I have just been with a groundcare dealer who sells and hires from a catalogue to road authorities, orchards and solar parks. Their customers have banks too steep to walk on, and people still cut them with strimmers. They want a remote-controlled tracked lawn mower, and expect to take 300 a year.

What they asked for:

- It cuts 800 mm in one pass. The operator sets the height from the transmitter, anywhere from 40 to 180 mm.
- It works on slopes up to 45 degrees: up, down and across. It should climb at 2.5 km/h or better.
- If radio or drive power is lost, or the stop is pressed, it must stand where it is, even on the steepest bank.
- It does an hour of heavy cutting between stops, also when it runs across a 45 degree bank.
- It rides in their hire trailer, in a space 1,600 mm long, 1,500 mm wide and 800 mm high. After ramps and fuel cans the trailer has 287 kg left for the dry machine.
- It runs on the 180 x 72 x 41 rubber track (width, pitch, links), which they already stock for small dumpers.
- Blade tips stay below 96.5 m/s, the usual limit in mower standards.

It will live in wet grass, dust and stones, and be hosed down afterwards. Hire machines get rough use, and the dealer's workshops have hand tools and a hoist. Blades, sprockets and tracks must come off without cutting or welding.

On money, they want to list it just under 10,000 euros, which leaves us about 4,500 euros works cost. They won't pay for tooling up front, so any tool has to earn its cost back within the first year's machines.

How it is driven, powered and built is up to us, and so is who makes the pieces.

**Design reasoning**

**What 45 degrees asks of the tracks**

The slope sets the drive, so I start there. The dealer's track has a 72 mm pitch. Nine sprocket teeth give a pitch radius of 9 x 72 / 2π = 103 mm. My weight sum has already crept past the trailer's 287 kg, to about 327 dry and 333 fuelled, so I size for the heavier figure. The pull down the bank is 333 x 9.81 x sin 45 = 2,300 N, or 118 N m at each sprocket. Rolling resistance at a tenth of the normal load adds 12, so a climb takes 130 N m a side.

Hydrostatic drive would need a pump, hoses and a separate parking brake. I prefer two 48 V, 1,200 W electric motors with spring-applied brakes, which close when power goes. At 3,600 rpm each gives 3.2 N m. A worm gear at 60% efficiency would turn that into only 91 N m at the ratio I need. Three spur stages, 20:60, 17:65 and 14:58, make 47.5:1, and at 93% they give 140 N m at 76 rpm, which is 2.9 km/h. The 5 N m brake holds 5 x 47.5 = 238 N m against the 118 needed.

The controller's 50 A limit allows 240 N m at peak, so gears, keys and shaft must bear that; gears and shaft are still to be worked out. The half shaft is 42CrMo4 on three 6205 bearings, two in the gear case and one close behind the sprocket. Two 8 mm keys carry each end. At the hub they see 11,200 N / (2 x 0.75 x 32 x 3 mm) = 78 MPa at rated torque and 133 at peak, if I count the pair as one and a half keys.

For cross slopes I set the tracks on 1,140 mm centres, which makes the machine 1,320 wide. Drive and batteries sit at the back, the engine further forward. There is no suspension. Eight road rollers run on fixed axles in two channels folded from 4.76 mm plate. Each idler sits in a fork on a square slide, with an M16 screw to tension the track.

**An engine that rides with the deck**

Heavy cutting and driving together take about 7 kW. An hour of that from lead batteries at 0.04 kWh/kg would weigh 175 kg, and lithium would swallow much of the works cost. So the cutter gets a bought 608 cc vertical-shaft petrol engine, and a belt-driven 1.5 kW generator feeds four 12 V, 20 Ah batteries for the tracks.

With the engine fixed in the frame, a cutter belt would have to follow the deck through its whole lift. I bolt the engine to the deck instead and put the cutter straight on its crankshaft. The price is that the lift must raise about 87 kg, or 850 N.

At 800 mm diameter the tip limit fixes the speed. A governor sealed at 2,300 rpm would give 96.3 m/s, and 4 rpm more would break the limit. I seal it at 2,200, where 230.4 rad/s x 0.4 m = 92.2 m/s leaves 104 rpm for overshoot, and the hand throttle can only slow it. The price is some power: the engine's 30 N m make 6.9 kW instead of 7.2, and the generator turns at 3,440 rpm instead of 3,600 and gives about 1.4 kW. Two blades swing on a bar, so a stone knocks them back. Each pulls 0.43 kg x 230.4² x 0.333 m = 7.6 kN, which a steel sleeve with a spigot passes into the bar. Bar, blades and sprockets are 450 HB wear steel.

The deck is 3.42 mm plate with rolled rims and three ribs. Two of the ribs run under engine and generator and also wall in the belt. The engine shakes at 18 and 37 Hz. I estimate its bounce on the ribs at 30 Hz, still to be measured. Throttled to 1,800 rpm the engine would shake at just that, so the ribs or the throttle's range must change.

The tank holds 57 x 621 x 197 mm, about 7 litres. A sump in the middle of its floor stays covered on a 45 degree side slope until 34% is left. That leaves 4.6 litres, and at an assumed 3.8 l/h it lasts 1.2 hours.

**Lifting 850 N through 170 mm**

Four plain swinging arms of 128 mm would carry the deck 32 mm fore and aft over this travel, and at the top its front corners pass the frame legs with only 4 mm to spare. So the deck slides upright on two 22.2 mm rods in bronze bushes. Four bell cranks lift it through drop links, and a tie bar on each side joins its two cranks to a bought actuator: 4,000 N, 100 mm stroke, 5 mm/s, self-locking. Cutting height runs from 30 to 200 mm in 20 seconds.

Springs on the rods help as the deck sinks. At 0.88 N/mm and 197 mm of compression each carries 173 N at the bottom. The top is the hard place, because the links lie nearly level and press the rods sideways. I estimate 1,750 N per actuator with greased guides and 3,900 with dry ones. That is why each guide has wipers and a grease nipple.

**Three hundred machines without a tooling budget**

Most pieces are laser-cut plate or sawn tube, folded where needed, welded and powder coated. This is the price target at work, and it asks for flat blanks and simple bends. Wheel dishes are one exception: 22 per machine is 6,600 a year to spread a press tool over, so rollers, carriers and idlers share one dish. The tank front's pressed diamonds are another, at 300 a year. The gear cases, 1,200 halves a year, are sand-cast A356. That needs patterns, iron chills under the thick lugs, 2 degrees of draft and raised pads, and the joint face and bearing seats of a half are cut in one holding. Aluminium also saves mass. Gears are hobbed and case hardened. The axle tube's flange face, spigot and outer bearing seat are cut after welding, so that the third bearing lies in line.

**Wiring, assembly and service**

A sheet box at the rear holds batteries, controller and relay board, with a fan at one end and a filter at the other. Foam seals lie under the cover, and the floor drains at its corners. The mushroom stop drops the contactor, closes the brakes and earths the ignition; loss of radio closes the brakes, and the relay board then drops its ignition relay, which earths the ignition too, so that nobody walks up to blades under power. Motor cables leave the front wall through grommets. The leads to the deck hang in a free loop on the right, and the fuel hose does the same on the left.

The chassis is welded first, then takes rollers, the complete axle from behind, the sprocket guards and the bumper. The finished deck rises into its guides from below. Tank, lift and box follow, and the tracks are levered on last. Blades unbolt, and so do sprockets once their tracks and guards are off. With the axle drawn back, a motor comes off without opening its gear case. The belt is the awkward job: cutter, guard and engine pulley must come off first.

**Against the hand-over note**

- Cut 800 mm: met, 2 x (290 + 110).
- Height 40 to 180 mm: met, 30 to 200, as long as the guides are greased.
- 45 degrees: torque is not yet proven, 140 N m against 130, a thin margin that rests on the rolling resistance I assumed. That resistance, grip, tipping and the engine's lubrication are to be tested in every direction. If the resistance is higher, the gear ratio must rise. The tracks need a grip of tan 45 = 1, which wet grass may not give, so spikes or a winch are to be worked out. The engine's maker must clear its oil supply and float bowl for 45 degrees, or another engine is needed.
- Speed 2.5 km/h: 2.9 at rated torque, but not shown for the steepest climb until that torque is proven.
- Standing on the bank: the brakes are met, 238 N m against 118. Track grip is to be tested.
- An hour's cutting: 1.2 hours of fuel by calculation; consumption and battery charge are to be tested.
- Trailer space: met, 1,412 x 1,320 x 711 mm with the deck raised.
- Dry mass 287 kg: missed, about 327 by my estimate. At least 40 kg must come off, plus what the other changes add; lithium drive batteries and a lighter frame come first, with strength and cost to be worked out.
- Dealer's track: met.
- Tip speed: 92.2 m/s at the governor's setting, 104 rpm below the limit, but not safely met until overshoot is tested. If that comes near 104 rpm, the sealed speed must drop further, at some cost in charging.
- Weather and washing: to be tested.
- Wear parts off with hand tools: met, M12 screws hold blades and sprockets, and each idler slides back 60 mm.
- Works cost: not costed. Quotes must set it against 4,500 euros, and show that each press tool and pattern pays back within 300 machines, or its piece must be redrawn. Laser-cut plate, sand casting, one shared wheel dish and bought actuators serve it.

Some weak spots remain. There is no clutch or blade brake, so I expect the blades to run on for about 13 seconds, and the safety assessment must judge that. A spring-applied brake on the crankshaft must stop them within the time mower standards allow; its torque and room are to be worked out. An open sprocket would draw a hand in where the track runs on to it, so a 1.9 mm plate, bolted to each track beam, closes its outer side to within 8 mm of the track. From below, between the tracks, the sprocket can still be reached, so it must get an inner guard, not yet designed. Mud may pack behind the plate, which the washing test must show. The lift levers run open, which relies on the operator standing clear; they need bolted guards, whose shape round the swinging cranks, tie bars and actuator rods is to be worked out. On a long descent with full batteries there is no resistor to take the braking current, so the controller trips and the brakes stop the machine. It must have one for 2,300 N x 0.8 m/s = 1.84 kW, since firm turf may hardly slow the tracks, and clear of grass and fuel; its switch, place and heat guard are to be worked out. On a long steep climb the motors draw 58 A and the generator returns about 26, so the batteries run down, in 20 Ah / 32 A = 38 minutes at best; a larger generator or battery is to be worked out.

The sprocket guards are in the model that follows, but you won't find the other changes there yet. Every one of those holds up its release, because people, the trailer or work on the bank depend on it.

design.py (build123d, millimetres) builds the pieces and their assembly, and ends with product, the parts list, where each made piece names the folder of its shop programs. Its other words: bodies: what moves as one, the first standing still; joins: how the copies of a body hold; joints: a tree, each at 0 in the pose drawn; loops: pins that close a linkage; couples: gears, screws, belts and cables; followers: pushed along until they touch; springs: their two ends; cables: drawn only; order: each copy with the way it comes from, and how far; show: about six seconds of the product at work; yearly: how many are made in a year; spec: the ratings, loads, sizes and flows of such a product; drives: what moves each axis; tools: tool points with their payload. Part 1 of 5:

FILE: design.py
"""Remote-controlled tracked slope mower, 800 mm cut. x runs rearward from the middle of the road rollers, y to the machine's right."""

from functools import cache
from math import acos, asin, atan2, copysign, cos, degrees, dist, radians, sin, sqrt, tan

from build123d import *


SHEET, PANEL, GAUGE, PLATE, STOUT, HEAVY, FLANGE, SLAB, BLOCK = 1.52, 1.9, 3.04, 3.42, 4.76, 6.35, 9.53, 12.7, 19.05
BEND_R = {SHEET: 2, PANEL: 2, PLATE: 4, STOUT: 5}  # inside bend radius by gauge
CLEAR = {3: 3.4, 4: 4.5, 5: 5.5, 6: 6.6, 8: 9, 10: 11, 12: 13}  # clearance holes
PITCH = {3: 0.5, 4: 0.7, 5: 0.8, 6: 1, 8: 1.25, 10: 1.5, 12: 1.75, 16: 2, 20: 2.5}
KEYS = {4: (4, 2.5, 1.8), 6: (6, 3.5, 2.8), 8: (7, 4, 3.3), 6.35: (6.35, 3.6, 2.9)}  # DIN 6885 and 1/4 inch: height, depth in shaft, depth in hub
BEARINGS = {6203: (17, 24.4, 40, 12), 6204: (20, 28.6, 47, 14), 6205: (25, 33.6, 52, 15)}  # bore, inner ring, outside, width
TIGHT, BUSH_TIGHT = 0.02, 0.06  # interference of a bearing's outer ring (N7) and of a bronze bush
LEAD_IN = 0.5
EDGE_BREAK = 0.3  # brushed on to the open edges of sheets that are too large to tumble
PORT, PORT_PITCH, PORT_THREAD = 10, 1, 8  # M10 x 1 for the taper threads of plugs, breathers and the fuel tap, DIN 158

# Track: 180 x 72 x 41 standard rubber track
TRACK_Y, TRACK_W, TRACK_LINKS = 570, 180, 41
CARCASS, CORD, SINK = 14.5, 6.5, 0.5  # thickness, depth of the cords, and how far the wheels press into it
LUG_H, LUG_ROOT, LUG_FLANK, LUG_SHOULDER = 14, 8, 14, 72  # height, depth in the carcass, slope, and where it falls away to the edge
LUG = [(-8, 83), (-8, 57), (-22, 48), (-22, 28), (-11, 28), (-11, 37), (5, 40), (9, 35), (9, 14), (25, 14), (25, 49), (9, 59), (9, 83)]
HORN_Y, HORN_H = 21.5, 22  # guide horns either side of the drive pockets
POCKET, RIDGE_H, RIDGE_W = (44, 20, 15), 5, 22  # a ridge runs along the tread's middle
SIPE, SIPE_PITCH = 1.5, 5  # grooves down each lug's shoulder

# Wheels
WHEEL_R, DISH_DEPTH, DISH_CORNER, DISH_HOLE = 67, 24, 6.5, 57.5
ROLLER_Z, ROLLER_PITCH = WHEEL_R - SINK + CARCASS + LUG_H, 275
ROLLER_XS = [ROLLER_PITCH * (k - 1.5) for k in range(4)]
IDLER_X, IDLER_Z, IDLER_R = -581, 222, 91
CARRIER_X, CARRIER_Z = 0, 266
AXLE_X, AXLE_Z = 560, 190
SPROCKET_R, SPROCKET_TEETH = 97, 9  # nine pitches of 72 on the cord line
SPROCKET_TIP, TOOTH_ROOT, TOOTH_TIP = 110, 20, 17  # the teeth's outer radius and half widths
HUB_BAR, HUB_SEAT, HUB_BORE = 63.5, 57.15, 41.275
ROAD_HALF, SHORT_HALF = 54, 32  # half lengths of the two hubs
WHEEL_SPACER, SEAT_DEPTH, AXLE_BAR, AXLE_TAP, AXLE_SHY = 5.5, 15, 25.4, 21, 0.3
SEAT_DEPTHS = {1: SEAT_DEPTH, -1: SEAT_DEPTH + 0.5}  # the second bearing stops on the axle's shoulder, clear of the hub's
WHEEL_SEAT = BEARINGS[6204][2] - TIGHT
TRACK_WHEELS = [(x, z, radius - SINK) for x, z, radius in ((AXLE_X, AXLE_Z, SPROCKET_R), (CARRIER_X, CARRIER_Z, WHEEL_R), (IDLER_X, IDLER_Z, IDLER_R), (ROLLER_XS[0], ROLLER_Z, WHEEL_R), (ROLLER_XS[3], ROLLER_Z, WHEEL_R))]

# Track beam, carrier roller and idler slide
BEAM_TOP, BEAM_END, BEAM_NOSE, BEAM_LOW, BEAM_ARCH = 176, 415, 462, 63, 81
BEAM_T = STOUT  # its flanges bend between the roller axles and the legs' feet
BEAM_HALF = ROAD_HALF - 1 + WHEEL_SPACER + BEAM_T
FORK_HALF = SHORT_HALF - 1 + WHEEL_SPACER + STOUT
FORK_REACH, FORK_ABOVE, FORK_BELOW = 106, 28, 44
GUIDE_L, SLIDER, SLIDER_L, TENSION_SCREW = 217, 44.45, 200, 120
SPROCKET_GUARD = [(AXLE_X, AXLE_Z, 88.5), (420, 209, 81), (320, 148, 14), (ROLLER_XS[3], ROLLER_Z, 48)]  # its rounded corners, 8 mm inside the track round the sprocket
SPROCKET_GUARD_BOLTS, SOCKET_ROOM = [(320, 148), (410, 148)], 34

# Frame and bumper
RAIL, RAIL_WALL, RAIL_Z, RAIL_OUT = 50.8, 2.8, 407, 413
RAIL_Y, RAIL_IN, RAIL_TOP = RAIL_OUT - RAIL / 2, RAIL_OUT - RAIL, RAIL_Z + RAIL / 2
FRAME_FRONT, FRAME_REAR, CORNER = -579, 397, 108
FRONT_X, FRONT_HALF = FRAME_FRONT + RAIL / 2, RAIL_Y - CORNER
SIDE_START, REAR_X = FRONT_X + CORNER, FRAME_REAR - RAIL / 2
ACCESSORY_XS = (-419, -370)  # spare holes in the top of the side rails
RAIL_SLEEVES = {8: (14.287, 2.6, 14.5), 10: (17.462, 3.2, 17.859)}  # tube, wall and stock drill by bolt size
LEG_XS, LEG_LEAN, LEG_OUT, LEG_TOP = (-367, REAR_X), 17, 419, 430
FOOT_TOP, FOOT_L = 168, 68
FOOT_LOW = FOOT_TOP - RAIL
LEG_L, LEG_Y = (LEG_TOP - FOOT_TOP) / cos(radians(LEG_LEAN)), LEG_OUT - RAIL / 2 / cos(radians(LEG_LEAN))
NOTCH_R = 11.113 / 2
GUIDE_Z = BEAM_TOP + RAIL / 2
BUMPER, BUMPER_X, BUMPER_HALF, BUMPER_KINK, KNUCKLE_L, BUMPER_END_L = 38.1, -708, 501, 22, 53, 71
STAY_Y, STAY_PLATE, STAY_BOLT = 189, (116, 44), 44
STAY_L = FRAME_FRONT - STOUT - BUMPER_X - BUMPER / 2

# Drive axle; the gear case has x along its line of centres and z along the shafts
CASE_Y, CASE_TILT = 215, 8
STAGES = [(2, 58, 14), (1.5, 65, 17), (1.25, 60, 20)]  # module, wheel, pinion, from the half shaft to the motor
SHIFTS = [0.3, 0, 0]  # profile shift in modules, added to the pinion and taken from the wheel
SHAFT_XS = [sum(m * (wheel + pinion) / 2 for m, wheel, pinion in STAGES[:k]) for k in range(4)]
BACKLASH = 0.06
CASE_ROOM = [(SHAFT_XS[0], 0, 62), (SHAFT_XS[1], 0, 56), (SHAFT_XS[3], 0, 36)]
CASE_DEEP, CASE_WALL, CASE_DRAFT, BOSS_TOP, PAD_TOP, CASE_LUG_H, CASE_LUG_R = 26, 6, 2, 44, 52, 16, 8.5
CASE_BOLTS = [(x, side * y) for x, y in ((-64, 37), (10, 73), (110, 64)) for side in (1, -1)]
CASE_DOWELS, DOWEL_HOLES = [(60, 68), (155, -57)], (6.02, 5.98)  # loose in the inner half, tight in the outer
BEARING_Z, OUTPUT_PAD_R, MOTOR_PAD_R, PLUG_PAD_R, PILOT_DEEP = 25, 50, 45, 18, 3
END_FLOAT = 0.3  # the inner half's bearing seats are this much deeper, so that closing the case cannot preload the balls
# A port above and below, since one side's case is the other's turned over; midway along, the breather stays above the oil uphill and downhill
PORT_X, PORT_Y, PORT_Z, PORT_PAD_R = 85, 64, 14, 10
FLANGE_PCD, FLANGE_D, FLANGE_TAP = 76, 100, 18
AXLE_FLANGE_T, AXLE_PILOT, PILOT_PLAY = 10, 60, 0.05
MOTOR_PCD, MOTOR_SPIGOT, MOTOR_SPIGOT_L, MOTOR_TAP, MOTOR_HOLE = 100, 80, 2.5, 14, 34  # IEC B14 C120 face
MOTOR_SEAL, SEAL_GROOVE = (60, 2.5), (3.175, 1.5)  # an O-ring under the spigot, squeezed 20%
GEAR_FACE, GEAR_END, GEAR_SPACER, FAST_KEY, SLOW_KEY = 18, 23, 2, 16, 20
SLOW_HUB, SLOW_TIGHT = 34, 0.03  # the slow wheel is pressed on over its key
FINAL_FACE, FINAL_HUB, FINAL_KEY, HUB_KEY, KEY_ANGLES = 22, 40, 45, 40, (0, 180)  # the half shaft has two keys at each end
OUTPUT_SEAT, SLOW_SEAT, FAST_SEAT, MOTOR_SHAFT, PINION_L, PINION_FACE = 25, 22, 19, 12, 38, 18
MOTOR_R, MOTOR_L, BRAKE_R, BRAKE_L = 60, 104, 52.5, 40
MIDDLE_TUBE, AXLE_TUBE, AXLE_WALL = 44.45, 50.8, 3
HOUSING_Y, HOUSING_L, HOUSING_D, OUTER_BEARING_Y = 497, 41, 63.5, 515
CIRCLIP_GROOVE = (55, 2.15)  # DIN 472 for a 52 bore
TUBE_START, TUBE_END = CASE_Y + PAD_TOP + 2, HOUSING_Y + 8
SHAFT_START, SHAFT_BAR, SHAFT_THREAD_L = CASE_Y - BEARING_Z - 15, 31.75, 31
CASTLE_NUT, SHAFT_PIN = (13, 19, 22, 4.5), 4  # DIN 935 M16: height to the slots, height, crown, slot; and its split pin
HUB_Y, HUB_END, HUB_FLANGE_R, HUB_FLANGE_T, HUB_SPIGOT, SPROCKET_PCD = OUTER_BEARING_Y + 15, 578, 62, 13, 50, 100
CARRIER_OUT, CARRIER_IN, CARRIER_REAR, CARRIER_LOW, LIP_Y = 464, 377, 604, 128, 434
MOUNT_BOLTS = [(u, v) for u in (-30, 30) for v in (-42, 42)]

# Deck and cutter, drawn at a cutting height of 164
CUT_Z, CUT_LOW, CUT_HIGH, CUT_D = 164, 30, 200, 800
DECK_X, DECK_Z, DECK_HALF, RIM_LOW, RIM_CUT, RIM_GAP = -85, 255, 415, 155, 214, 285
DECK_UNDER = DECK_Z - PLATE
FRONT_ARC = (-444, 620, 31.5, 180)  # apex from the crankshaft, radius, half angle, corner radius
REAR_ARC = (425, 800, 26, 100)
SKIRT_T, SKIRT_TOP, SKIRT_LOW, SKIRT_HALF, SKIRT_BOLT_Z, STRIP_H, SLIT_W = 4, 248, 140, 435, 233, 26, 4
SKIRT_FACE = SKIRT_T - 0.6  # the strip squeezes the rubber 15%
SKIRT_PITCH = 49
SKIRT_BOLTS = [SKIRT_PITCH * (k - 8.5) for k in range(18)]  # along the rim, from its middle
SKIRT_SLITS = [2 * SKIRT_PITCH * (k - 2.5) for k in range(6)]
ENGINE_BOLTS = [(u, v) for u in (-90, 90) for v in (-90, 90)]  # 254 bolt circle of a vertical-shaft engine
CRANK_D, CRANK_SHOULDER, CRANK_END, CRANK_KEY = 25.4, 247, 175, 60  # 1 inch crankshaft end with a 1/4 inch key
BELT_Z, BELT_CENTRES, ENGINE_PULLEY, GENERATOR_PULLEY = 229, 252.8, 125, 80  # A-800 belt
PULLEY_LOW, PULLEY_RIM = 218, 22
BELT_W, BELT_H, BELT_CROWN, GROOVE_DEEP, GROOVE_FLANK = 13, 8, 3.3, 11, 20  # A section, DIN 2217
GENERATOR_SHAFT, GENERATOR_BOLT, GENERATOR_SLOT = 19, 39, 30
GENERATOR_Z, GENERATOR_SHOULDER, PULLEY_RECESS = DECK_Z + PLATE, 251, (30, 10)
SLIDE, SLIDE_BOLTS, SLIDE_WINDOW = (160, 226), [(u, v) for u in (-45, 45) for v in (-100, 100)], 98
CROSS_RIB_X, CROSS_RIB_H, LONG_RIB_Y, LONG_RIB_H = -120, 44, 71, 38  # their inner faces and depths
GUARD_LEG, GUARD_PLAY, GUARD_BOLT_XS, GUARD_BOLT_Z = 26, 0.5, (-100, 140, 380), 224
BLADE_PIN, BLADE_W, BLADE_BEVEL, BAR_W, CUTTER_PCD, CUTTER_NECK, CUTTER_FLANGE = 290, 80, 25, 100, 72, 45, 12
BLADE_REACH = CUT_D / 2 - BLADE_PIN
BLADE_JOURNAL, BLADE_SPIGOT, BLADE_PLAY, BLADE_FLANGE, BLADE_RECESS = 28, 18, 0.4, 34, (35, 3)
SUNK_HEAD = 26.9  # ISO 10642 M12
HOOD_XS, HOOD_HALF, HOOD_TOP, HOOD_FOOT = (79, 150, 242), 205, 425, 235
HOOD_BOLTS = [(x, side * 223) for x in (94, 135) for side in (1, -1)]
LID = [(83, -190, 4), (146, -190, 4), (226, -110, 4), (226, 100, 4), (83, 82, 4)]
LID_SCREWS, LID_OVERLAP = [(100, -174), (210, -104), (212, 84), (97, 68)], 28
THROTTLE_X, THROTTLE_Z, THROTTLE_BOLT = 118, 395, 16

# Lift
PIVOT_XS, TOP_ARM, TOP_ANGLE, LOW_ARM, LOW_ANGLE = (-288, 180), 93, 110, 128, -31
TOP_PIN = (TOP_ARM * cos(radians(TOP_ANGLE)), TOP_ARM * sin(radians(TOP_ANGLE)))
LOW_PIN = (LOW_ARM * cos(radians(LOW_ANGLE)), LOW_ARM * sin(radians(LOW_ANGLE)))
LINK_L, LINK_R, DECK_PIN_X = 138, 17, -12
DECK_PIN_Z = RAIL_Z + LOW_PIN[1] - sqrt(LINK_L ** 2 - (LOW_PIN[0] - DECK_PIN_X) ** 2)
PIVOT_D, PIVOT_BUSH, BUSH_FLANGE, SLEEVE_D, SLEEVE_FLANGE, PLAY = 20, 25, 1.5, 18, 2, 0.5
SLEEVE_L = HEAVY + 2 * PLAY
CRANK_Y = RAIL_OUT + BUSH_FLANGE  # the crank's inner face
LUG_Y = CRANK_Y - SLEEVE_L  # the deck lug's outer face
PIVOT_END, PIVOT_L = CRANK_Y + HEAVY + PLAY, 73
PIVOT_HOLE = PIVOT_END - RAIL_IN + 5.8  # split pin hole, from the outer end
BAR_Z = CUT_Z + HEAVY + PLAY  # underside of the blade bar
TIE_W, TIE_H, TIE_END, TIE_SLOT, TIE_SLOT_L = 19.05, 25.4, 14, 7.938, 52
TIE_Y, TIE_Z = CRANK_Y + HEAVY / 2, RAIL_Z + TOP_PIN[1]
PIN_HOLE, LUG_HOLE = 10.2, 10.5
ACTUATOR_Y, ACTUATOR_REAR, ACTUATOR_FRONT = RAIL_OUT + HEAVY / 2, (302, 568), (-77, 560)
ACTUATOR_L, ROD_LUG_HALF, ROD_LUG_L = dist(ACTUATOR_REAR, ACTUATOR_FRONT), 13.5, 46
ROD_X, ROD_Y, ROD_D, ROD_TOP, ROD_THREAD, ROD_FOOT, ROD_FOOT_BOLT = -82, 331, 22.225, 675, 30, (225, 64), 85
BRACKET_TOP, BRACKET_LOW, BRACKET_W, BRACKET_TIP = 441, 335, 105, 292
BRACKET_BOLTS = [(u, v) for u in (-36, 36) for v in (-12, 12)]
GUIDE_TUBE, GUIDE_TUBE_LOW, GUIDE_BUSH, GUIDE_BUSH_L, GUIDE_FLANGE = 34.925, 310, 28, 22, 7
WIPER_D, WIPER_H, NIPPLE_Z = 28.575, 4.76, 365  # a 7/8 x 1 1/8 x 3/16 inch rod wiper in each bush's flange
SPRING_D, SPRING_WIRE, SPRING_COILS, SPRING_FREE = 33, 2.5, 16, 260
SPRING_LOW, SPRING_TOP = BRACKET_TOP + GUIDE_FLANGE, ROD_TOP - ROD_THREAD

# Tank
TANK_FRONT, TANK_DEEP, TANK_HALF, TANK_TOP, TANK_H = 280, 60, 312, 577, 200
DIAMOND_Z, DIAMOND_PITCH, DIAMOND_HALF, RIB_W, RIB_H, RIB_SETBACK, DIAMOND_BOSS = 462, 86, 62, 3, 2.5, 10, 24
NECK_HOLE, NECK_THREAD, NECK_PITCH, NECK_H, TANK_BRACKET_Y = 40, 45, 2, 26, 250
OUTLET_Y, OUTLET_HOLE, OUTLET_L, TAP_DROP, BARB, HOSE_D = -275, 12, 16, 15, 8.5, 12
SUMP_HOLE, SUMP_BORE, SUMP_DEEP, BAFFLE_Y, BAFFLE_H = 44, 41, 30, 100, 130
PICKUP_D, PICKUP_WALL, PICKUP_BEND, PICKUP_Z, PICKUP_ENDS = 6.35, 0.9, 19, 30, (-3, -31)

# Electrical box
BOX_FRONT, BOX_REAR, BOX_LOW, BOX_TOP, BOX_HALF, SLOPE_X, SLOPE_Z = FRAME_REAR, 608, 284, 526, 413, 493, 447
BOX_IN, FLOOR = BOX_HALF - PANEL, BOX_LOW + SHEET
BOX_BOLTS = [(x, side * 388) for x in (520, 585) for side in (1, -1)]
BOX_DRAINS, DRAIN_D = [(x, side * 404) for x in (412, 592) for side in (1, -1)], 6
TRAY_FLANGE, TRAY_LIP = 16, 24
SEAL_W, SEAL_T, SEAL_GAP = 12, 4, 2.8  # the cover squeezes its foam seals 30%
COVER_SCREW_YS, COVER_SCREW_Z, COVER_PLAY = (-368, 0, 368), 294, 0.6
STOP_AT, METER_Y, METER_CUT = (446, -19), -85, (27, 58)
BUTTON_YS = [28 + 73 * k for k in range(5)]  # lamp, three buttons, aerial
VENT_X, VENT_Z, FAN_PITCH, FILTER_PITCH, SOCKET_AT, SOCKET_PITCH = 464, 390, 71.5, 82.5, (454, 487), 40
FAN_T = 15
GROMMET_YS, GROMMET_Z, GROMMET_HOLE, GROMMET_COLLAR = (-376, 336, 376), 480, 30, 26
LEADS = {"low": (0, -6, 10), "left": (-7, 2.5, 7), "right": (7, 2.5, 7), "top": (0, 7.5, 5)}  # a grommet's holes: y, z, diameter
BATTERY, BATTERY_X, BATTERY_PITCH = (77, 181, 167), 446, 191  # 12 V 20 Ah block
CLAMP_X, CLAMP_YS, CLAMP_ROD = BATTERY_X - 8, (-BATTERY_PITCH, 0, BATTERY_PITCH), 190
COMB_BACK, COMB_PLAY = 6, 0.4
BAY_X, MODULE_SCREW = 545, 46  # the row of units behind the batteries
STARTER_BATTERY, STARTER_Y, STRAP_SCREW = (87, 150, 105), -280, 91
MODULE_YS = {"Rectifier": -141, "Motor controller": -18, "Contactor": 90, "Fuse holder": 134, "Converter": 184, "Receiver": 361}
BOARD, BOARD_R, BOARD_Y, BOARD_HOLES = (104, 124, 2), 3, 282, [(u, v) for u in (-47, 47) for v in (-57, 57)]
STANDOFF_D, STANDOFF_L = 4.2, 10
BOARD_PLUGS = {"left actuator": (-43, -44), "left brake": (-43, -32), "stop": (-43, -20), "engine": (-43, -3), "fan": (-43, 14), "right brake": (-43, 26), "right actuator": (-43, 40),
               "supply": (43, -44), "contactor": (43, -30), "lamp": (43, -18), "start": (43, -6), "ignition": (43, 6), "controller": (43, 19), "receiver": (43, 36)}
TRANSMITTER_AT = (416, 132)


# ---------------------------------------------------------------- shapes that many pieces share

UP = (Align.CENTER, Align.CENTER, Align.MIN)
DOWN = (Align.CENTER, Align.CENTER, Align.MAX)


def polar(radius, angle, u=0, v=0):
    return (u + radius * cos(radians(angle)), v + radius * sin(radians(angle)))


def ring_of(diameter, count, first=0, u=0):
    return [polar(diameter / 2, first + 360 * k / count, u) for k in range(count)]


def outline(*corners):
    """A flat shape through corners (u, v), or (u, v, radius) where they are rounded."""
    with BuildSketch() as shape:
        Polygon(*[corner[:2] for corner in corners], align=None)
        for u, v, radius in (corner for corner in corners if len(corner) > 2 and corner[2]):
            fillet(shape.vertices().sort_by_distance((u, v, 0))[0], radius)
    return shape.sketch


def both_sides(*corners):
    """The corners, and back through their mirror images across u = 0."""
    return [*corners, *[(-corner[0], *corner[1:]) for corner in reversed(corners)]]


def run_normals(circles):
    """The outward direction of each straight run of a band that lies anticlockwise round circles (u, v, radius)."""
    pairs = zip(circles, [*circles[1:], circles[0]])
    return [degrees(atan2(b[1] - a[1], b[0] - a[0]) - acos((a[2] - b[2]) / dist(a[:2], b[:2]))) for a, b in pairs]


def wrap(circles, grow=0):
    """The shape inside a taut band round circles."""
    normals = run_normals(circles)
    with BuildSketch() as shape:
        with BuildLine():
            for k, (u, v, radius) in enumerate(circles):
                ahead = circles[(k + 1) % len(circles)]
                CenterArc((u, v), radius + grow, normals[k - 1], (normals[k] - normals[k - 1]) % 360)
                Line(polar(radius + grow, normals[k], u, v), polar(ahead[2] + grow, normals[k], *ahead[:2]))
        make_face()
    return shape.sketch


def folded(thick, *path):
    """The section of a bent sheet whose metal lies to the left of path; a third number is a rolled corner's outer radius."""
    points = [Vector(corner[:2]) for corner in path]
    runs = [(b - a).normalized() for a, b in zip(points, points[1:])]
    near, far = [], []
    for k, point in enumerate(points):
        before, after = runs[max(k - 1, 0)], runs[min(k, len(runs) - 1)]
        across = point + (before + after).rotate(Axis.Z, 90) * (thick / (1 + before.dot(after)))
        outer = path[k][2] if len(path[k]) > 2 else BEND_R.get(thick, 0) + thick
        radii = (0, 0) if k in (0, len(runs)) else (outer, outer - thick) if before.cross(after).Z > 0 else (outer - thick, outer)
        near.append((point.X, point.Y, radii[0]))
        far.append((across.X, across.Y, radii[1]))
    return outline(*near, *reversed(far))


def holes(plane, points, diameter, depth=None):
    """Round holes square to plane: to a depth against its normal, or right through."""
    with BuildSketch(plane) as circles:
        with Locations(*points):
            Circle(diameter / 2)
    extrude(circles.sketch, amount=depth or 2000, dir=-plane.z_dir, both=depth is None, mode=Mode.SUBTRACT)


def break_edges(sheet, size):
    """Chamfers a sheet's outline on both faces, round its bends too. A size of 0 leaves it as the laser cuts it."""
    if not size:
        return
    faces, cut = sheet.faces(), []
    skin = list(faces.sort_by(SortBy.AREA)[-2:])
    for face in skin:
        for edge in face.outer_wire().edges():
            beside = next(other for other in faces if other != face and edge in other.edges())
            if face.normal_at(edge @ 0.5).get_angle(beside.normal_at(edge @ 0.5)) > 10:
                cut.append(edge)
            elif beside not in skin:
                skin.append(beside)
    chamfer(cut, size)


def tap_drill(size, depth):
    """Diameter and full-diameter depth of the hole under a blind thread."""
    return round(size - PITCH[size], 1), depth + 3 * PITCH[size]


def tapped(plane, points, size, depth):
    """Blind tapped holes against the normal of plane, with the drill's point."""
    core, drilled = tap_drill(size, depth)
    bit = turned([(0, 0), (size / 2, 0), (size / 2, -depth), (core / 2, -depth), (core / 2, -drilled), (0, -drilled - 0.3 * core)])
    add([plane.location * Pos(*point) * bit for point in points], mode=Mode.SUBTRACT)


def turned(profile):
    """A round body about z from its half section (radius, z)."""
    with BuildPart() as body:
        revolve(Plane.XZ * outline(*profile), Axis.Z)
    return body.part


def corner_radius(wall):
    return round(2.25 * wall)


def sawn(wide, high, wall, length, start=0, end=0):
    """Box tube along x from 0 to length, with mitres that lean toward +x on the +y side."""
    with BuildPart() as tube:
        with BuildSketch(Plane.YZ.offset(-wide)):
            RectangleRounded(wide, high, corner_radius(wall))
            RectangleRounded(wide - 2 * wall, high - 2 * wall, corner_radius(wall) - wall, mode=Mode.SUBTRACT)
        extrude(amount=length + 2 * wide)
        split(bisect_by=Plane((0, 0, 0), z_dir=(1, -tan(radians(start)), 0)))
        split(bisect_by=Plane((length, 0, 0), z_dir=(-1, tan(radians(end)), 0)))
    return tube.part


def round_tube(diameter, wall, length):
    with BuildPart() as tube:
        Cylinder(diameter / 2, length, align=UP)
        holes(Plane.XY, [(0, 0)], diameter - 2 * wall)
    return tube.part


def ring(bore, outside, length, edge=LEAD_IN):
    """The half section of a plain ring with its four edges broken."""
    a, b = bore / 2, outside / 2
    return [(a + edge, 0), (b - edge, 0), (b, edge), (b, length - edge), (b - edge, length), (a + edge, length), (a, length - edge), (a, edge)]


def flanged(bore, outside, length, flange, thick):
    """The half section of a bush that stands on its flange, whose inner face is at z = 0."""
    a, b = bore / 2, outside / 2
    return [(a, -thick), (flange / 2, -thick), (flange / 2, 0), (b, 0), (b, length - 0.8), (b - 0.3, length), (a + 0.4, length), (a, length - 0.4)]


def hub_keyway(bore, key, angles=(0,)):
    """Cuts keyways in a bore along z, the first on its +x side."""
    with Locations(*[Rot(Z=angle) for angle in angles]):
        Box(bore / 2 + KEYS[key][2], key, 2000, align=(Align.MIN, Align.CENTER, Align.CENTER), mode=Mode.SUBTRACT)


def shaft_keyway(diameter, key, length, middle, angle=0):
    """Cuts a round-ended keyway in a shaft along z, at an angle from its +x side."""
    with BuildSketch(Plane.YZ.rotated((0, 0, angle)).offset(diameter / 2 - KEYS[key][1])) as slot:
        with Locations((0, middle)):
            SlotOverall(length, key, rotation=90)
    extrude(slot.sketch, amount=key, mode=Mode.SUBTRACT)


def terrace(levels):
    """A sculpted cover lofted upward through plans (z, half outline); the half outline lies at +y and runs rearward."""
    with BuildPart() as cover:
        loft([Plane.XY.offset(z) * outline(*half, *[(u, -v, r) for u, v, r in reversed(half)]) for z, half in levels])
    return cover.part


def rod(start, end, diameter, mode=Mode.ADD):
    """A plain round between two points."""
    way = Vector(end) - Vector(start)
    with Locations(Plane(start, z_dir=way)):
        Cylinder(diameter / 2, way.length, align=UP, mode=mode)


def block(x0, x1, y0, y1, z0, z1, radius=0, mode=Mode.ADD):
    """A block between limits, its upright edges rounded."""
    extrude(Plane.XY.offset(z0) * outline((x0, y0, radius), (x1, y0, radius), (x1, y1, radius), (x0, y1, radius)), amount=z1 - z0, mode=mode)


# ---------------------------------------------------------------- tracks and wheels


def track_stations(count, shift=0):
    """Evenly spaced places along the track's cord line, as planes on its running face: x along it, z outward."""
    normals, spans = run_normals(TRACK_WHEELS), []
    for k, (u, v, radius) in enumerate(TRACK_WHEELS):
        sweep_angle, ahead = (normals[k] - normals[k - 1]) % 360, TRACK_WHEELS[(k + 1) % len(TRACK_WHEELS)]
        straight = dist(polar(radius, normals[k], u, v), polar(ahead[2], normals[k], *ahead[:2]))
        spans.append((u, v, radius, normals[k - 1], radians(sweep_angle) * (radius + CORD), straight))
    length = sum(span[4] + span[5] for span in spans)
    first_tooth = (180 - CASE_TILT) % (360 / SPROCKET_TEETH)
    start, planes = radians((first_tooth - normals[-1]) % 360) * (SPROCKET_R + CORD), []
    for link in range(count):
        left = (start + (link + shift) * length / count) % length
        for u, v, radius, angle, arc, straight in spans:
            if left <= arc + straight:
                angle += degrees(min(left, arc) / (radius + CORD))
                x, z = polar(max(left - arc, 0), angle + 90, *polar(radius, angle, u, v))
                planes.append(Plane((x, 0, z), x_dir=(-sin(radians(angle)), 0, cos(radians(angle))), z_dir=(cos(radians(angle)), 0, sin(radians(angle)))))
                break
            left -= arc + straight
    return planes


def tread_lug():
    """One stepped lug, its flanks sloping down into the carcass."""
    with BuildPart() as lug:
        with BuildSketch(Plane.XY.offset(CARCASS - LUG_ROOT)):
            offset(outline(*LUG), (LUG_ROOT + LUG_H) * tan(radians(LUG_FLANK)), kind=Kind.INTERSECTION)
        extrude(amount=LUG_ROOT + LUG_H + 1, taper=LUG_FLANK)
        crown = outline((0, 0), (TRACK_W / 2, 0), (TRACK_W / 2, CARCASS + 2), (LUG_SHOULDER, CARCASS + LUG_H + 2), (0, CARCASS + LUG_H + 2))
        extrude(Plane.YZ * crown, amount=40, both=True, mode=Mode.INTERSECT)
        shoulder = Plane((0, (TRACK_W / 2 + LUG_SHOULDER) / 2, CARCASS + 2 + LUG_H / 2), x_dir=(1, 0, 0), z_dir=(0, LUG_H, TRACK_W / 2 - LUG_SHOULDER))
        with Locations(shoulder), GridLocations(SIPE_PITCH, 0, 3, 1):
            Box(SIPE, 2 * LUG_H, 2 * SIPE, mode=Mode.SUBTRACT)
    return lug.part


def guide_horn():
    with BuildPart() as horn:
        extrude(Plane.XZ * outline(*both_sides((16, 5), (7, -HORN_H))), amount=8, both=True)
        extrude(Plane.YZ * outline(*both_sides((7.5, 5), (4.5, -HORN_H))), amount=20, both=True, mode=Mode.INTERSECT)
    return horn.part


@cache
def make_track():
    lug, horn = tread_lug(), guide_horn()
    pockets, bars = track_stations(TRACK_LINKS), track_stations(TRACK_LINKS, 0.5)
    with BuildPart() as track:
        extrude(Plane.XZ * (wrap(TRACK_WHEELS, CARCASS) - wrap(TRACK_WHEELS)), amount=TRACK_W / 2, both=True)
        rims = [wire for face in track.faces().filter_by(Plane.XZ) for wire in face.inner_wires()]
        chamfer([edge for wire in rims for edge in wire.edges()], 5)
        extrude(Plane.XZ * (wrap(TRACK_WHEELS, CARCASS + RIDGE_H) - wrap(TRACK_WHEELS, CORD)), amount=RIDGE_W / 2, both=True)
        add([plane.location * lug for plane in bars] + [plane.location * Rot(Z=180) * lug for plane in track_stations(TRACK_LINKS, 0.25)])
        extrude(Plane.XZ * wrap(TRACK_WHEELS, CARCASS + LUG_H), amount=TRACK_W, both=True, mode=Mode.INTERSECT)
        add([plane.location * Pos(0, side * HORN_Y) * horn for plane in bars for side in (1, -1)])
        with Locations(*pockets):
            Box(POCKET[0], POCKET[1], 2 * POCKET[2], mode=Mode.SUBTRACT)
    return track.part


def dish_section(inset):
    """Half section of the solid that a wheel dish's outside (0) or inside (GAUGE) encloses."""
    return [(0, inset), (WHEEL_R - inset, inset, DISH_CORNER + GAUGE - inset), (WHEEL_R - inset, DISH_DEPTH + inset), (0, DISH_DEPTH + inset)]


@cache
def make_wheel_dish():
    with BuildPart() as dish:
        add(turned(dish_section(0)))
        add(turned(dish_section(GAUGE)), mode=Mode.SUBTRACT)
        holes(Plane.XY, [(0, 0)], DISH_HOLE)
    return dish.part


def hub_bore(half):
    """The bore of a wheel hub from top to bottom, with a 6204 seat at each end."""
    seat = WHEEL_SEAT / 2
    top, bottom = ([(seat + LEAD_IN, half), (seat, half - LEAD_IN), (seat, half - deep), (HUB_BORE / 2, half - deep)] for deep in SEAT_DEPTHS.values())
    return [*top, *[(r, -z) for r, z in reversed(bottom)]]


def mirrored(top):
    """An outside from bottom to top, given its upper half."""
    return [*[(r, -z) for r, z in reversed(top)], *top]


ROAD_STEP = ROAD_HALF - DISH_DEPTH
ROAD_HUB = mirrored([(HUB_BAR / 2, ROAD_STEP), (HUB_SEAT / 2, ROAD_STEP), (HUB_SEAT / 2, ROAD_HALF - 1), (HUB_SEAT / 2 - 1, ROAD_HALF)]) + hub_bore(ROAD_HALF)
SHORT_HUB = mirrored([(HUB_SEAT / 2, SHORT_HALF - 1), (HUB_SEAT / 2 - 1, SHORT_HALF)]) + hub_bore(SHORT_HALF)


@cache
def make_road_hub():
    with BuildPart() as hub:
        add(turned(ROAD_HUB))
    return hub.part


@cache
def make_short_hub():
    with BuildPart() as hub:
        add(turned(SHORT_HUB))
    return hub.part


def axle_end(half):
    """Short of the spacer's face, so that the bolt clamps the inner ring."""
    return half - 1 + WHEEL_SPACER - AXLE_SHY


def axle_profile(half):
    journal, end = BEARINGS[6204][0] / 2 - TIGHT / 2, axle_end(half)
    return mirrored([(AXLE_BAR / 2, half - SEAT_DEPTH), (journal, half - SEAT_DEPTH), (journal, end - 1), (journal - LEAD_IN, end), (0, end)])


def wheel_axle(half):
    with BuildPart() as axle:
        add(turned(axle_profile(half)))
        for way in (1, -1):
            tapped(Plane((0, 0, way * axle_end(half)), z_dir=(0, 0, way)), [(0, 0)], 12, AXLE_TAP)
    return axle.part


@cache
def make_road_axle():
    return wheel_axle(ROAD_HALF)


@cache
def make_short_axle():
    return wheel_axle(SHORT_HALF)


WHEEL_SPACER_RING = ring(20.5, 27, WHEEL_SPACER, 0.3)


@cache
def make_wheel_spacer():
    with BuildPart() as spacer:
        add(turned(WHEEL_SPACER_RING))
    return spacer.part


@cache
def make_idler_disc():
    with BuildPart() as disc:
        Cylinder(IDLER_R, FLANGE)
        holes(Plane.XY, [(0, 0)], DISH_HOLE)
    return disc.part


def channel(thick, half, depth):
    """The section of a U whose back lies on v = 0 and whose legs rise to v = depth."""
    return folded(thick, (-half, depth), (-half, 0), (half, 0), (half, depth))


@cache
def make_track_beam(edge_break=EDGE_BREAK):
    """Its back is at z = 0; the flanges dip round each axle."""
    low, arch, quarter = BEAM_LOW - BEAM_TOP, BEAM_ARCH - BEAM_TOP, ROLLER_PITCH / 2
    inner, outer = ROLLER_XS[2:]
    edge = [(BEAM_END, 1), (BEAM_END, -11), (BEAM_NOSE, low, 22), (outer - 36, low, 60), (outer - 86, arch, 100), (inner + 86, arch, 100), (inner + 36, low, 60), (inner - 36, low, 60), (quarter - 86, arch, 100)]
    with BuildPart() as beam:
        extrude(Plane.YZ * Rot(Z=180) * channel(BEAM_T, BEAM_HALF, 1 - low), amount=BEAM_NOSE, both=True)
        extrude(Plane.XZ * outline(*both_sides(*edge)), amount=2 * BEAM_HALF, both=True, mode=Mode.INTERSECT)
        holes(Plane.XZ, [(x, ROLLER_Z - BEAM_TOP) for x in ROLLER_XS], CLEAR[12])
        holes(Plane.XZ, [(x, z - BEAM_TOP) for x, z in SPROCKET_GUARD_BOLTS], 6)  # in both flanges, so that one beam fits either side
        break_edges(beam, edge_break)
    return beam.part


@cache
def make_carrier_cheek():
    rise = CARRIER_Z - BEAM_TOP
    with BuildPart() as cheek:
        extrude(outline(*both_sides((52, 0), (52, 12), (20, rise + 24, 24))), amount=STOUT)
        holes(Plane.XY, [(0, rise)], CLEAR[12])
    return cheek.part


@cache
def make_fork_cheek():
    """The idler's axle is at the origin."""
    with BuildPart() as cheek:
        extrude(outline((FORK_REACH, FORK_ABOVE), (-26, FORK_ABOVE, 25), (-26, -18, 24), (FORK_REACH - 32, -FORK_BELOW, 20), (FORK_REACH, -FORK_BELOW)), amount=STOUT)
        holes(Plane.XY, [(0, 0)], CLEAR[12])
    return cheek.part


@cache
def make_fork_back():
    with BuildPart() as back:
        block(STOUT - FORK_HALF, FORK_HALF - STOUT, -FORK_BELOW, FORK_ABOVE, 0, HEAVY)
    return back.part


TUBES = {
    "idler_guide": (RAIL, RAIL, RAIL_WALL, GUIDE_L),
    "idler_slider": (SLIDER, SLIDER, RAIL_WALL, SLIDER_L),
    "front_rail": (RAIL, RAIL, RAIL_WALL, 2 * FRONT_HALF, 22.5, -22.5),
    "corner_rail": (RAIL, RAIL, RAIL_WALL, CORNER * sqrt(2), 22.5, -22.5),
    "side_rail": (RAIL, RAIL, RAIL_WALL, FRAME_REAR - SIDE_START, 22.5, 0),
    "rear_rail": (RAIL, RAIL, RAIL_WALL, 2 * RAIL_IN),
    "leg": (RAIL, RAIL, RAIL_WALL, LEG_L, LEG_LEAN, LEG_LEAN),
    "leg_foot": (RAIL, RAIL, RAIL_WALL, FOOT_L),
    "bumper_bar": (BUMPER, BUMPER, PANEL, 2 * BUMPER_HALF, BUMPER_KINK / 2, -BUMPER_KINK / 2),
    "bumper_knuckle": (BUMPER, BUMPER, PANEL, KNUCKLE_L, BUMPER_KINK / 2, -BUMPER_KINK / 2),
    "bumper_end": (BUMPER, BUMPER, PANEL, BUMPER_END_L, BUMPER_KINK / 2, 0),
    "bumper_stay": (BUMPER, BUMPER, PANEL, STAY_L),
    "tie_bar": (TIE_W, TIE_H, PANEL, PIVOT_XS[1] - PIVOT_XS[0] + 2 * TIE_END),
}  # width, height, wall, length, mitres


@cache
def make_idler_guide():
    return sawn(*TUBES["idler_guide"])


@cache
def make_idler_slider():
    return sawn(*TUBES["idler_slider"])


@cache
def make_slider_cap():
    # The tension screw's tip bears on it
    with BuildPart() as cap:
        with BuildSketch():
            RectangleRounded(SLIDER - 3, SLIDER - 3, 5)
        extrude(amount=HEAVY)
    return cap.part


@cache
def make_tension_plate():
    with BuildPart() as plate:
        with BuildSketch():
            RectangleRounded(RAIL - 3, RAIL - 3, 5)
        extrude(amount=BLOCK)
        holes(Plane.XY, [(0, 0)], 16)
    return plate.part


# ---------------------------------------------------------------- frame and bumper

STAY_BOLT_YS = [side * STAY_Y + way * STAY_BOLT for side in (-1, 1) for way in (-1, 1)]
RAIL_HOLES = {
    "front_rail": [(Plane.XZ, [(FRONT_HALF + y, 0) for y in STAY_BOLT_YS], RAIL_SLEEVES[10][2])],
    "side_rail": [(Plane.XZ, [(x - SIDE_START, 0) for x in PIVOT_XS], PIVOT_D),
                  (Plane.XZ, [(ROD_X + u - SIDE_START, v) for u, v in BRACKET_BOLTS], RAIL_SLEEVES[8][2]),
                  (Plane.XY, [(x - SIDE_START, 0) for x in ACCESSORY_XS], CLEAR[8])],
    "rear_rail": [(Plane.XY, [(RAIL_IN + side * TANK_BRACKET_Y, 0) for side in (1, -1)], RAIL_SLEEVES[8][2])],
    "tie_bar": [(Plane.XZ, [(TIE_END + x - PIVOT_XS[0], 0) for x in PIVOT_XS], PIN_HOLE)],
}


def drilled_tube(name):
    with BuildPart() as tube:
        add(sawn(*TUBES[name]))
        for plane, points, diameter in RAIL_HOLES[name]:
            holes(plane, points, diameter)
    return tube.part


@cache
def make_front_rail():
    return drilled_tube("front_rail")


@cache
def make_corner_rail():
    return sawn(*TUBES["corner_rail"])


@cache
def make_side_rail():
    return drilled_tube("side_rail")


@cache
def make_rear_rail():
    return drilled_tube("rear_rail")


@cache
def make_small_rail_sleeve():
    # Welded through a rail and dressed flush, so that an M8 bolt clamps solid metal
    return round_tube(*RAIL_SLEEVES[8][:2], RAIL)


@cache
def make_large_rail_sleeve():
    # The same for the bumper's M10 bolts
    return round_tube(*RAIL_SLEEVES[10][:2], RAIL)


def on_leg(y, z):
    """Where a point of the frame's cross section lies in the leg's own x and y."""
    return polar(LEG_TOP - z, -LEG_LEAN, *polar(y - LEG_Y, 90 - LEG_LEAN))


LEG_NOTCH = [on_leg(RAIL_OUT, LEG_TOP + 20), (*on_leg(RAIL_OUT, RAIL_Z - RAIL / 2), NOTCH_R), on_leg(RAIL_IN - 10, RAIL_Z - RAIL / 2), on_leg(RAIL_IN - 10, LEG_TOP + 20)]


@cache
def make_leg():
    """Notched round the side rail, so that its outer wall runs up to the rail's top edge."""
    with BuildPart() as leg:
        add(sawn(*TUBES["leg"]))
        extrude(outline(*LEG_NOTCH), amount=RAIL, both=True, mode=Mode.SUBTRACT)
    return leg.part


@cache
def make_leg_foot():
    return sawn(*TUBES["leg_foot"])


@cache
def make_bumper_bar():
    return sawn(*TUBES["bumper_bar"])


@cache
def make_bumper_knuckle():
    return sawn(*TUBES["bumper_knuckle"])


@cache
def make_bumper_end():
    return sawn(*TUBES["bumper_end"])


@cache
def make_bumper_stay():
    return sawn(*TUBES["bumper_stay"])


@cache
def make_stay_plate():
    with BuildPart() as plate:
        with BuildSketch():
            RectangleRounded(*STAY_PLATE, 6)
        extrude(amount=STOUT)
        holes(Plane.XY, [(-STAY_BOLT, 0), (STAY_BOLT, 0)], CLEAR[10])
        holes(Plane.XY, [(0, 0)], 8)  # vents the stay
    return plate.part


@cache
def make_right_axle_carrier():
    """The shelf carries the box; the axle slides into the web's slot from behind."""
    slot = AXLE_TUBE / 2 + 5
    # The web runs down the leg and across its foot, whose top and bottom walls take the track's pull
    web = outline((FRAME_REAR, BOX_LOW + 1), (FRAME_REAR, FOOT_LOW), (CARRIER_REAR, CARRIER_LOW, 8), (CARRIER_REAR, AXLE_Z - slot, 3),
                  (AXLE_X - slot, AXLE_Z - slot, slot - 1), (AXLE_X - slot, AXLE_Z + slot, slot - 1), (CARRIER_REAR, AXLE_Z + slot, 3), (CARRIER_REAR, BOX_LOW + 1))
    with BuildPart() as carrier:
        extrude(Plane.YZ * folded(STOUT, (CARRIER_OUT, FOOT_LOW - 1), (CARRIER_OUT, BOX_LOW), (CARRIER_IN, BOX_LOW)), amount=CARRIER_REAR + 1, dir=(1, 0, 0))
        extrude(Plane.XZ * web, amount=CARRIER_OUT + 1, both=True, mode=Mode.INTERSECT)
        holes(Plane.XZ, [(AXLE_X + u, AXLE_Z + v) for u, v in MOUNT_BOLTS], CLEAR[10])
        holes(Plane.XY, BOX_BOLTS, CLEAR[8])
        holes(Plane.XY, BOX_DRAINS, DRAIN_D)
    return carrier.part


@cache
def make_left_axle_carrier():
    with BuildPart() as carrier:
        add(make_right_axle_carrier())
        mirror(about=Plane.XZ, mode=Mode.REPLACE)
    return carrier.part


@cache
def make_shelf_lip():
    with BuildPart() as lip:
        extrude(outline(*both_sides((20, 0), (20, 18, 3))), amount=PLATE)
    return lip.part

# ---------------------------------------------------------------- drive axle


def gear_outline(module, teeth, shift):
    """20 degree involute teeth, the first one on +x."""
    pitch_r = module * teeth / 2
    base, root, tip = pitch_r * cos(radians(20)), pitch_r + (shift - 1.25) * module, pitch_r + (shift + 1) * module

    def half_tooth(radius):
        roll = acos(min(base / radius, 1))
        return 90 / teeth + degrees((1 + 2 * shift / teeth) * tan(radians(20)) - radians(20) - tan(roll) + roll - BACKLASH / 2 / pitch_r)

    start = max(base, root)
    flank = [(radius, half_tooth(radius)) for radius in (start, (start + tip) / 2, tip)]
    edges = []
    for k in range(teeth):
        middle, step = 360 * k / teeth, 360 / teeth
        rising, falling = ([polar(radius, middle + way * angle) for radius, angle in flank] for way in (-1, 1))
        edges += [Edge.make_three_point_arc(*rising), Edge.make_line(rising[2], falling[2]), Edge.make_three_point_arc(*falling[::-1])]
        gap = [falling[0], *([polar(root, middle + flank[0][1]), polar(root, middle + step - flank[0][1])] if base > root else []), polar(start, middle + step - flank[0][1])]
        edges += [Edge.make_line(a, b) for a, b in zip(gap, gap[1:])]
    return Face(Wire(edges))


def profile_shift(stage, which):
    """Of a stage's wheel (1) or pinion (2)."""
    return SHIFTS[stage] * (1 if which == 2 else -1)


def tip_radius(stage, which):
    return STAGES[stage][0] * (STAGES[stage][which] / 2 + 1 + profile_shift(stage, which))


def cut_teeth(stage, which, start, end):
    gaps = Face(Wire.make_circle(tip_radius(stage, which) + 1)) - gear_outline(STAGES[stage][0], STAGES[stage][which], profile_shift(stage, which))
    extrude(Plane.XY.offset(start) * gaps, amount=end - start, dir=(0, 0, 1), mode=Mode.SUBTRACT)


def bored(bore, start, end):
    """A through bore from top to bottom, with a lead-in at each end."""
    return [(bore / 2 + LEAD_IN, end), (bore / 2, end - LEAD_IN), (bore / 2, start + LEAD_IN), (bore / 2 + LEAD_IN, start)]


FINAL_WHEEL = [(FINAL_HUB / 2, -GEAR_END), (FINAL_HUB / 2, GEAR_END - FINAL_FACE), (tip_radius(0, 1), GEAR_END - FINAL_FACE), (tip_radius(0, 1), GEAR_END), *bored(OUTPUT_SEAT, -GEAR_END, GEAR_END)]
SLOW_WHEEL = [(tip_radius(1, 1), -GEAR_END), (tip_radius(1, 1), GEAR_FACE - GEAR_END), (SLOW_HUB / 2, GEAR_FACE - GEAR_END), (SLOW_HUB / 2, 0), *bored(SLOW_SEAT, -GEAR_END, 0)]
FAST_WHEEL = [(tip_radius(2, 1), GEAR_END - GEAR_FACE), (tip_radius(2, 1), GEAR_END), *bored(FAST_SEAT, GEAR_END - GEAR_FACE, GEAR_END)]
PINION_START = GEAR_END - GEAR_FACE
MOTOR_PINION = [(tip_radius(2, 2), PINION_START), (tip_radius(2, 2), PINION_START + PINION_FACE), (10.5, PINION_START + PINION_FACE), (10.5, PINION_START + PINION_L), *bored(MOTOR_SHAFT, PINION_START, PINION_START + PINION_L)]


def gear_wheel(profile, stage, which, bore, key, angles=(0,)):
    teeth = [z for r, z in profile if r == tip_radius(stage, which)]
    with BuildPart() as wheel:
        add(turned(profile))
        cut_teeth(stage, which, min(teeth), max(teeth))
        hub_keyway(bore, key, angles)
    return wheel.part


@cache
def make_final_wheel():
    return gear_wheel(FINAL_WHEEL, 0, 1, OUTPUT_SEAT, 8, KEY_ANGLES)


@cache
def make_slow_wheel():
    return gear_wheel(SLOW_WHEEL, 1, 1, SLOW_SEAT, 6)


@cache
def make_fast_wheel():
    return gear_wheel(FAST_WHEEL, 2, 1, FAST_SEAT, 6)


@cache
def make_motor_pinion():
    return gear_wheel(MOTOR_PINION, 2, 2, MOTOR_SHAFT, 4)


def layshaft_profile(stage, seat, shoulder, collar):
    """Journal, wheel seat, shoulder, pinion, collar and journal, from -z to +z."""
    journal, end, tip = BEARINGS[6203][0] / 2 + TIGHT / 4, BEARING_Z + BEARINGS[6203][3], tip_radius(stage, 2)
    return [(0, -end), (journal - LEAD_IN, -end), (journal, 1 - end), (journal, -GEAR_END), (seat / 2 - 0.3, -GEAR_END), (seat / 2, 0.5 - GEAR_END), *shoulder,
            (tip, 0), (tip, GEAR_END), (collar / 2, GEAR_END), (collar / 2, BEARING_Z), (journal, BEARING_Z), (journal, end - 1), (journal - LEAD_IN, end), (0, end)]


# The wheel's seat as ground, its length and its key; the slow wheel stops against the pinion's teeth
LAYSHAFTS = {"Slow": (SLOW_SEAT + SLOW_TIGHT, GEAR_END, SLOW_KEY), "Fast": (FAST_SEAT - TIGHT, GEAR_FACE, FAST_KEY)}
SLOW_D, FAST_D, FAST_SHOULDER = LAYSHAFTS["Slow"][0], LAYSHAFTS["Fast"][0], 21.5
SLOW_SHAFT = layshaft_profile(0, SLOW_D, [(SLOW_D / 2, 0)], 23)
FAST_SHAFT = layshaft_profile(1, FAST_D, [(FAST_D / 2, GEAR_FACE - GEAR_END), (FAST_SHOULDER / 2, GEAR_FACE - GEAR_END), (FAST_SHOULDER / 2, 0)], 21)


def layshaft_key(speed):
    """The seat's nominal size, and its key's length and middle."""
    seat, long, key = LAYSHAFTS[speed]
    return round(seat), key, long / 2 - GEAR_END


def layshaft(profile, stage, speed):
    seat, length, middle = layshaft_key(speed)
    with BuildPart() as shaft:
        add(turned(profile))
        cut_teeth(stage, 2, 0, GEAR_END)
        shaft_keyway(seat, 6, length, middle)
    return shaft.part


@cache
def make_slow_layshaft():
    return layshaft(SLOW_SHAFT, 0, "Slow")


@cache
def make_fast_layshaft():
    return layshaft(FAST_SHAFT, 1, "Fast")


FLANGE_BOLTS = ring_of(FLANGE_PCD, 4, 45)
MOTOR_SCREWS = ring_of(MOTOR_PCD, 4, -90, SHAFT_XS[3])[:3]  # they pass outside the oil room, and close the case's nose too


def case_bosses(outer):
    return [(SHAFT_XS[0], OUTPUT_PAD_R, PAD_TOP), (SHAFT_XS[1], 29, BOSS_TOP), (SHAFT_XS[2], 29, BOSS_TOP), (SHAFT_XS[3], MOTOR_PAD_R if outer else PLUG_PAD_R, PAD_TOP)]


def case_lugs(outer):
    return CASE_BOLTS + MOTOR_SCREWS + [(x, y if outer else -y) for x, y in CASE_DOWELS]


def case_plan(grow=0):
    return wrap([*CASE_ROOM, CASE_ROOM[1]], grow)


@cache
def gear_case_room():
    with BuildPart() as room:
        extrude(case_plan(), amount=CASE_DEEP, taper=CASE_DRAFT)
        fillet(room.edges().group_by(Axis.Z)[-1], 3)
    return room.part


@cache
def gear_case_outside(outer):
    """The joint face is at z = 0; on the outer half three lugs rise to the motor's pad."""
    # The pattern maker's fillets round the lugs and bosses are not drawn
    slope, back = tan(radians(CASE_DRAFT)), CASE_DEEP + CASE_WALL
    with BuildPart() as case:
        extrude(case_plan(CASE_WALL), amount=back, taper=CASE_DRAFT)
        fillet(case.edges().group_by(Axis.Z)[-1], 7)
        for x, radius, top in case_bosses(outer):
            add(Pos(x, 0) * turned([(0, 0), (radius + 3 + slope * back, 0), (radius + 3, back - 0.5), (radius, back + 3), (radius - slope * (top - back), top), (0, top)]))
        for x, y in case_lugs(outer):
            inward = degrees(atan2(-y, min(max(x, SHAFT_XS[0]), SHAFT_XS[3]) - x))
            extrude(wrap([(x, y, CASE_LUG_R), (*polar(20, inward, x, y), 2 * CASE_LUG_R)]), amount=PAD_TOP if outer and (x, y) in MOTOR_SCREWS else CASE_LUG_H, taper=CASE_DRAFT)
        if not outer:
            with BuildSketch(), Locations((PORT_X, 0)):
                RectangleRounded(2 * PORT_PAD_R + 2, 2 * PORT_Y + 1, 3)
            extrude(amount=PORT_Z + PORT_PAD_R, taper=CASE_DRAFT)
    return case.part


def case_bores(outer):
    """Each bore of a half as (x, diameter, from z, to z)."""
    big, small = BEARINGS[6205], BEARINGS[6203]
    spare = 0 if outer else END_FLOAT
    seats = [(SHAFT_XS[0], big[2], 0, BEARING_Z + big[3] + spare), *[(x, small[2], 0, BEARING_Z + small[3] + spare) for x in SHAFT_XS[1:3]]]
    reliefs = [(x, 31, 0, BEARING_Z + small[3] + 1.5) for x in SHAFT_XS[1:3]]
    pilot = (SHAFT_XS[0], AXLE_PILOT if outer else MIDDLE_TUBE + 0.2, PAD_TOP - PILOT_DEEP, PAD_TOP)
    if not outer:
        return [*seats, *reliefs, pilot, (SHAFT_XS[0], 40, 0, BEARING_Z + big[3] + 2)]
    return [*seats, *reliefs, pilot, (SHAFT_XS[0], 40, 0, PAD_TOP), (SHAFT_XS[3], MOTOR_HOLE, 0, PAD_TOP), (SHAFT_XS[3], MOTOR_SPIGOT, PAD_TOP - PILOT_DEEP, PAD_TOP)]


def gear_case(outer):
    """The inner half is fitted turned over about x, so its dowel holes are mirrored."""
    with BuildPart() as case:
        add(gear_case_outside(outer))
        add(gear_case_room(), mode=Mode.SUBTRACT)
        for x, diameter, start, end in case_bores(outer):
            rod((x, 0, max(start, BEARING_Z)), (x, 0, end), diameter, Mode.SUBTRACT)
        tapped(Plane.XY.offset(PAD_TOP), FLANGE_BOLTS, 8, FLANGE_TAP)
        holes(Plane.XY, CASE_BOLTS, 6 if outer else CLEAR[6])
        holes(Plane.XY, [(x, y if outer else -y) for x, y in CASE_DOWELS], DOWEL_HOLES[outer])
        holes(Plane.XY, MOTOR_SCREWS, CLEAR[6])
        if outer:
            with BuildSketch(Plane.XY.offset(PAD_TOP - PILOT_DEEP)), Locations((SHAFT_XS[3], 0)):
                Circle((sum(MOTOR_SEAL) + SEAL_GROOVE[0]) / 2)
                Circle((sum(MOTOR_SEAL) - SEAL_GROOVE[0]) / 2, mode=Mode.SUBTRACT)
            extrude(amount=-SEAL_GROOVE[1], mode=Mode.SUBTRACT)
        else:
            holes(Plane.XY, [(SHAFT_XS[3], 0)], 12)  # oil filler, whose lower edge is the oil's level
            holes(Plane.XZ, [(PORT_X, PORT_Z)], PORT)  # drain and breather
    return case.part


@cache
def make_outer_gear_case():
    return gear_case(True)


@cache
def make_inner_gear_case():
    return gear_case(False)


JOURNAL_END = HUB_END - 2 - CASE_Y
HUB_KEY_Z = (HUB_Y - CASE_Y + JOURNAL_END) / 2
NUT_Z = HUB_END + 6 - CASE_Y  # over a DIN 6340 washer
SHAFT_PIN_Z = NUT_Z + CASTLE_NUT[0] + CASTLE_NUT[3] / 2


def half_shaft_profile():
    """From the gear case's middle plane, z = 0, outward."""
    journal, bar = BEARINGS[6205][0] / 2 - TIGHT / 4, SHAFT_BAR / 2
    start, shoulder, end, tip = SHAFT_START - CASE_Y, OUTER_BEARING_Y - CASE_Y, JOURNAL_END, JOURNAL_END + SHAFT_THREAD_L
    return [(0, start), (journal - 1, start), (journal, start + 2), (journal, PAD_TOP), (bar, PAD_TOP + 2), (bar, shoulder), (journal, shoulder), (journal, end - 1), (journal - LEAD_IN, end),
            (6.5, end), (6.5, end + 4), (8, end + 4), (8, tip - 1.5), (6.5, tip), (0, tip)]


@cache
def make_half_shaft():
    with BuildPart() as shaft:
        add(turned(half_shaft_profile()))
        for angle in KEY_ANGLES:
            shaft_keyway(OUTPUT_SEAT, 8, FINAL_KEY, 0, angle)
            shaft_keyway(OUTPUT_SEAT, 8, HUB_KEY, HUB_KEY_Z, angle)
        holes(Plane.YZ, [(0, SHAFT_PIN_Z)], SHAFT_PIN)
    return shaft.part


HUB_FACE, HUB_L = TRACK_Y - SLAB / 2 - HUB_Y, HUB_END - HUB_Y
SPROCKET_HUB = [(17, 0), (17, 2), (19, 2), (19, 10), (23, 10), (23, HUB_FACE - HUB_FLANGE_T), (HUB_FLANGE_R, HUB_FACE - HUB_FLANGE_T), (HUB_FLANGE_R, HUB_FACE), (HUB_SPIGOT / 2 - 0.1, HUB_FACE), (HUB_SPIGOT / 2 - 0.1, HUB_L - 1), (HUB_SPIGOT / 2 - 1.1, HUB_L), *bored(OUTPUT_SEAT, 0, HUB_L)]
SPROCKET_BOLTS = ring_of(SPROCKET_PCD, 4, 45)


@cache
def make_sprocket_hub():
    with BuildPart() as hub:
        add(turned(SPROCKET_HUB))
        hub_keyway(OUTPUT_SEAT, 8, KEY_ANGLES)
        holes(Plane.XY, SPROCKET_BOLTS, 12)
    return hub.part


@cache
def make_sprocket():
    """A guard closes its outer side. The rollers and the lift's levers run open: the operator stands clear."""
    with BuildPart() as sprocket:
        with BuildSketch() as face:
            Circle(SPROCKET_R)
            with PolarLocations(0, SPROCKET_TEETH):
                add(outline((SPROCKET_R - 5, -TOOTH_ROOT), (SPROCKET_TIP, -TOOTH_TIP, 3), (SPROCKET_TIP, TOOTH_TIP, 3), (SPROCKET_R - 5, TOOTH_ROOT)))
        extrude(face.sketch, amount=SLAB)
        holes(Plane.XY, [(0, 0)], HUB_SPIGOT + 0.1)
        holes(Plane.XY, SPROCKET_BOLTS, CLEAR[12])
    return sprocket.part


@cache
def make_sprocket_guard():
    """Drawn in the machine's x and height; it lies on the track beam's outer flange."""
    with BuildPart() as guard:
        extrude(wrap(SPROCKET_GUARD), amount=PANEL)
        holes(Plane.XY, SPROCKET_GUARD_BOLTS, CLEAR[6])
        holes(Plane.XY, [(ROLLER_XS[3], ROLLER_Z)], SOCKET_ROOM)  # round the last roller's bolt
    return guard.part


MIDDLE_TUBE_L, AXLE_TUBE_L = 2 * (CASE_Y - PAD_TOP + PILOT_DEEP - 0.5), TUBE_END - TUBE_START


@cache
def make_middle_tube():
    return round_tube(MIDDLE_TUBE, AXLE_WALL, MIDDLE_TUBE_L)


@cache
def make_axle_tube():
    return round_tube(AXLE_TUBE, AXLE_WALL, AXLE_TUBE_L)


def tube_flange(tube, thick):
    with BuildPart() as flange:
        Cylinder(FLANGE_D / 2, thick, align=UP)
        holes(Plane.XY, [(0, 0)], tube + 0.4)
        holes(Plane.XY, FLANGE_BOLTS, CLEAR[8])
    return flange.part


@cache
def make_middle_flange():
    return tube_flange(MIDDLE_TUBE, FLANGE)
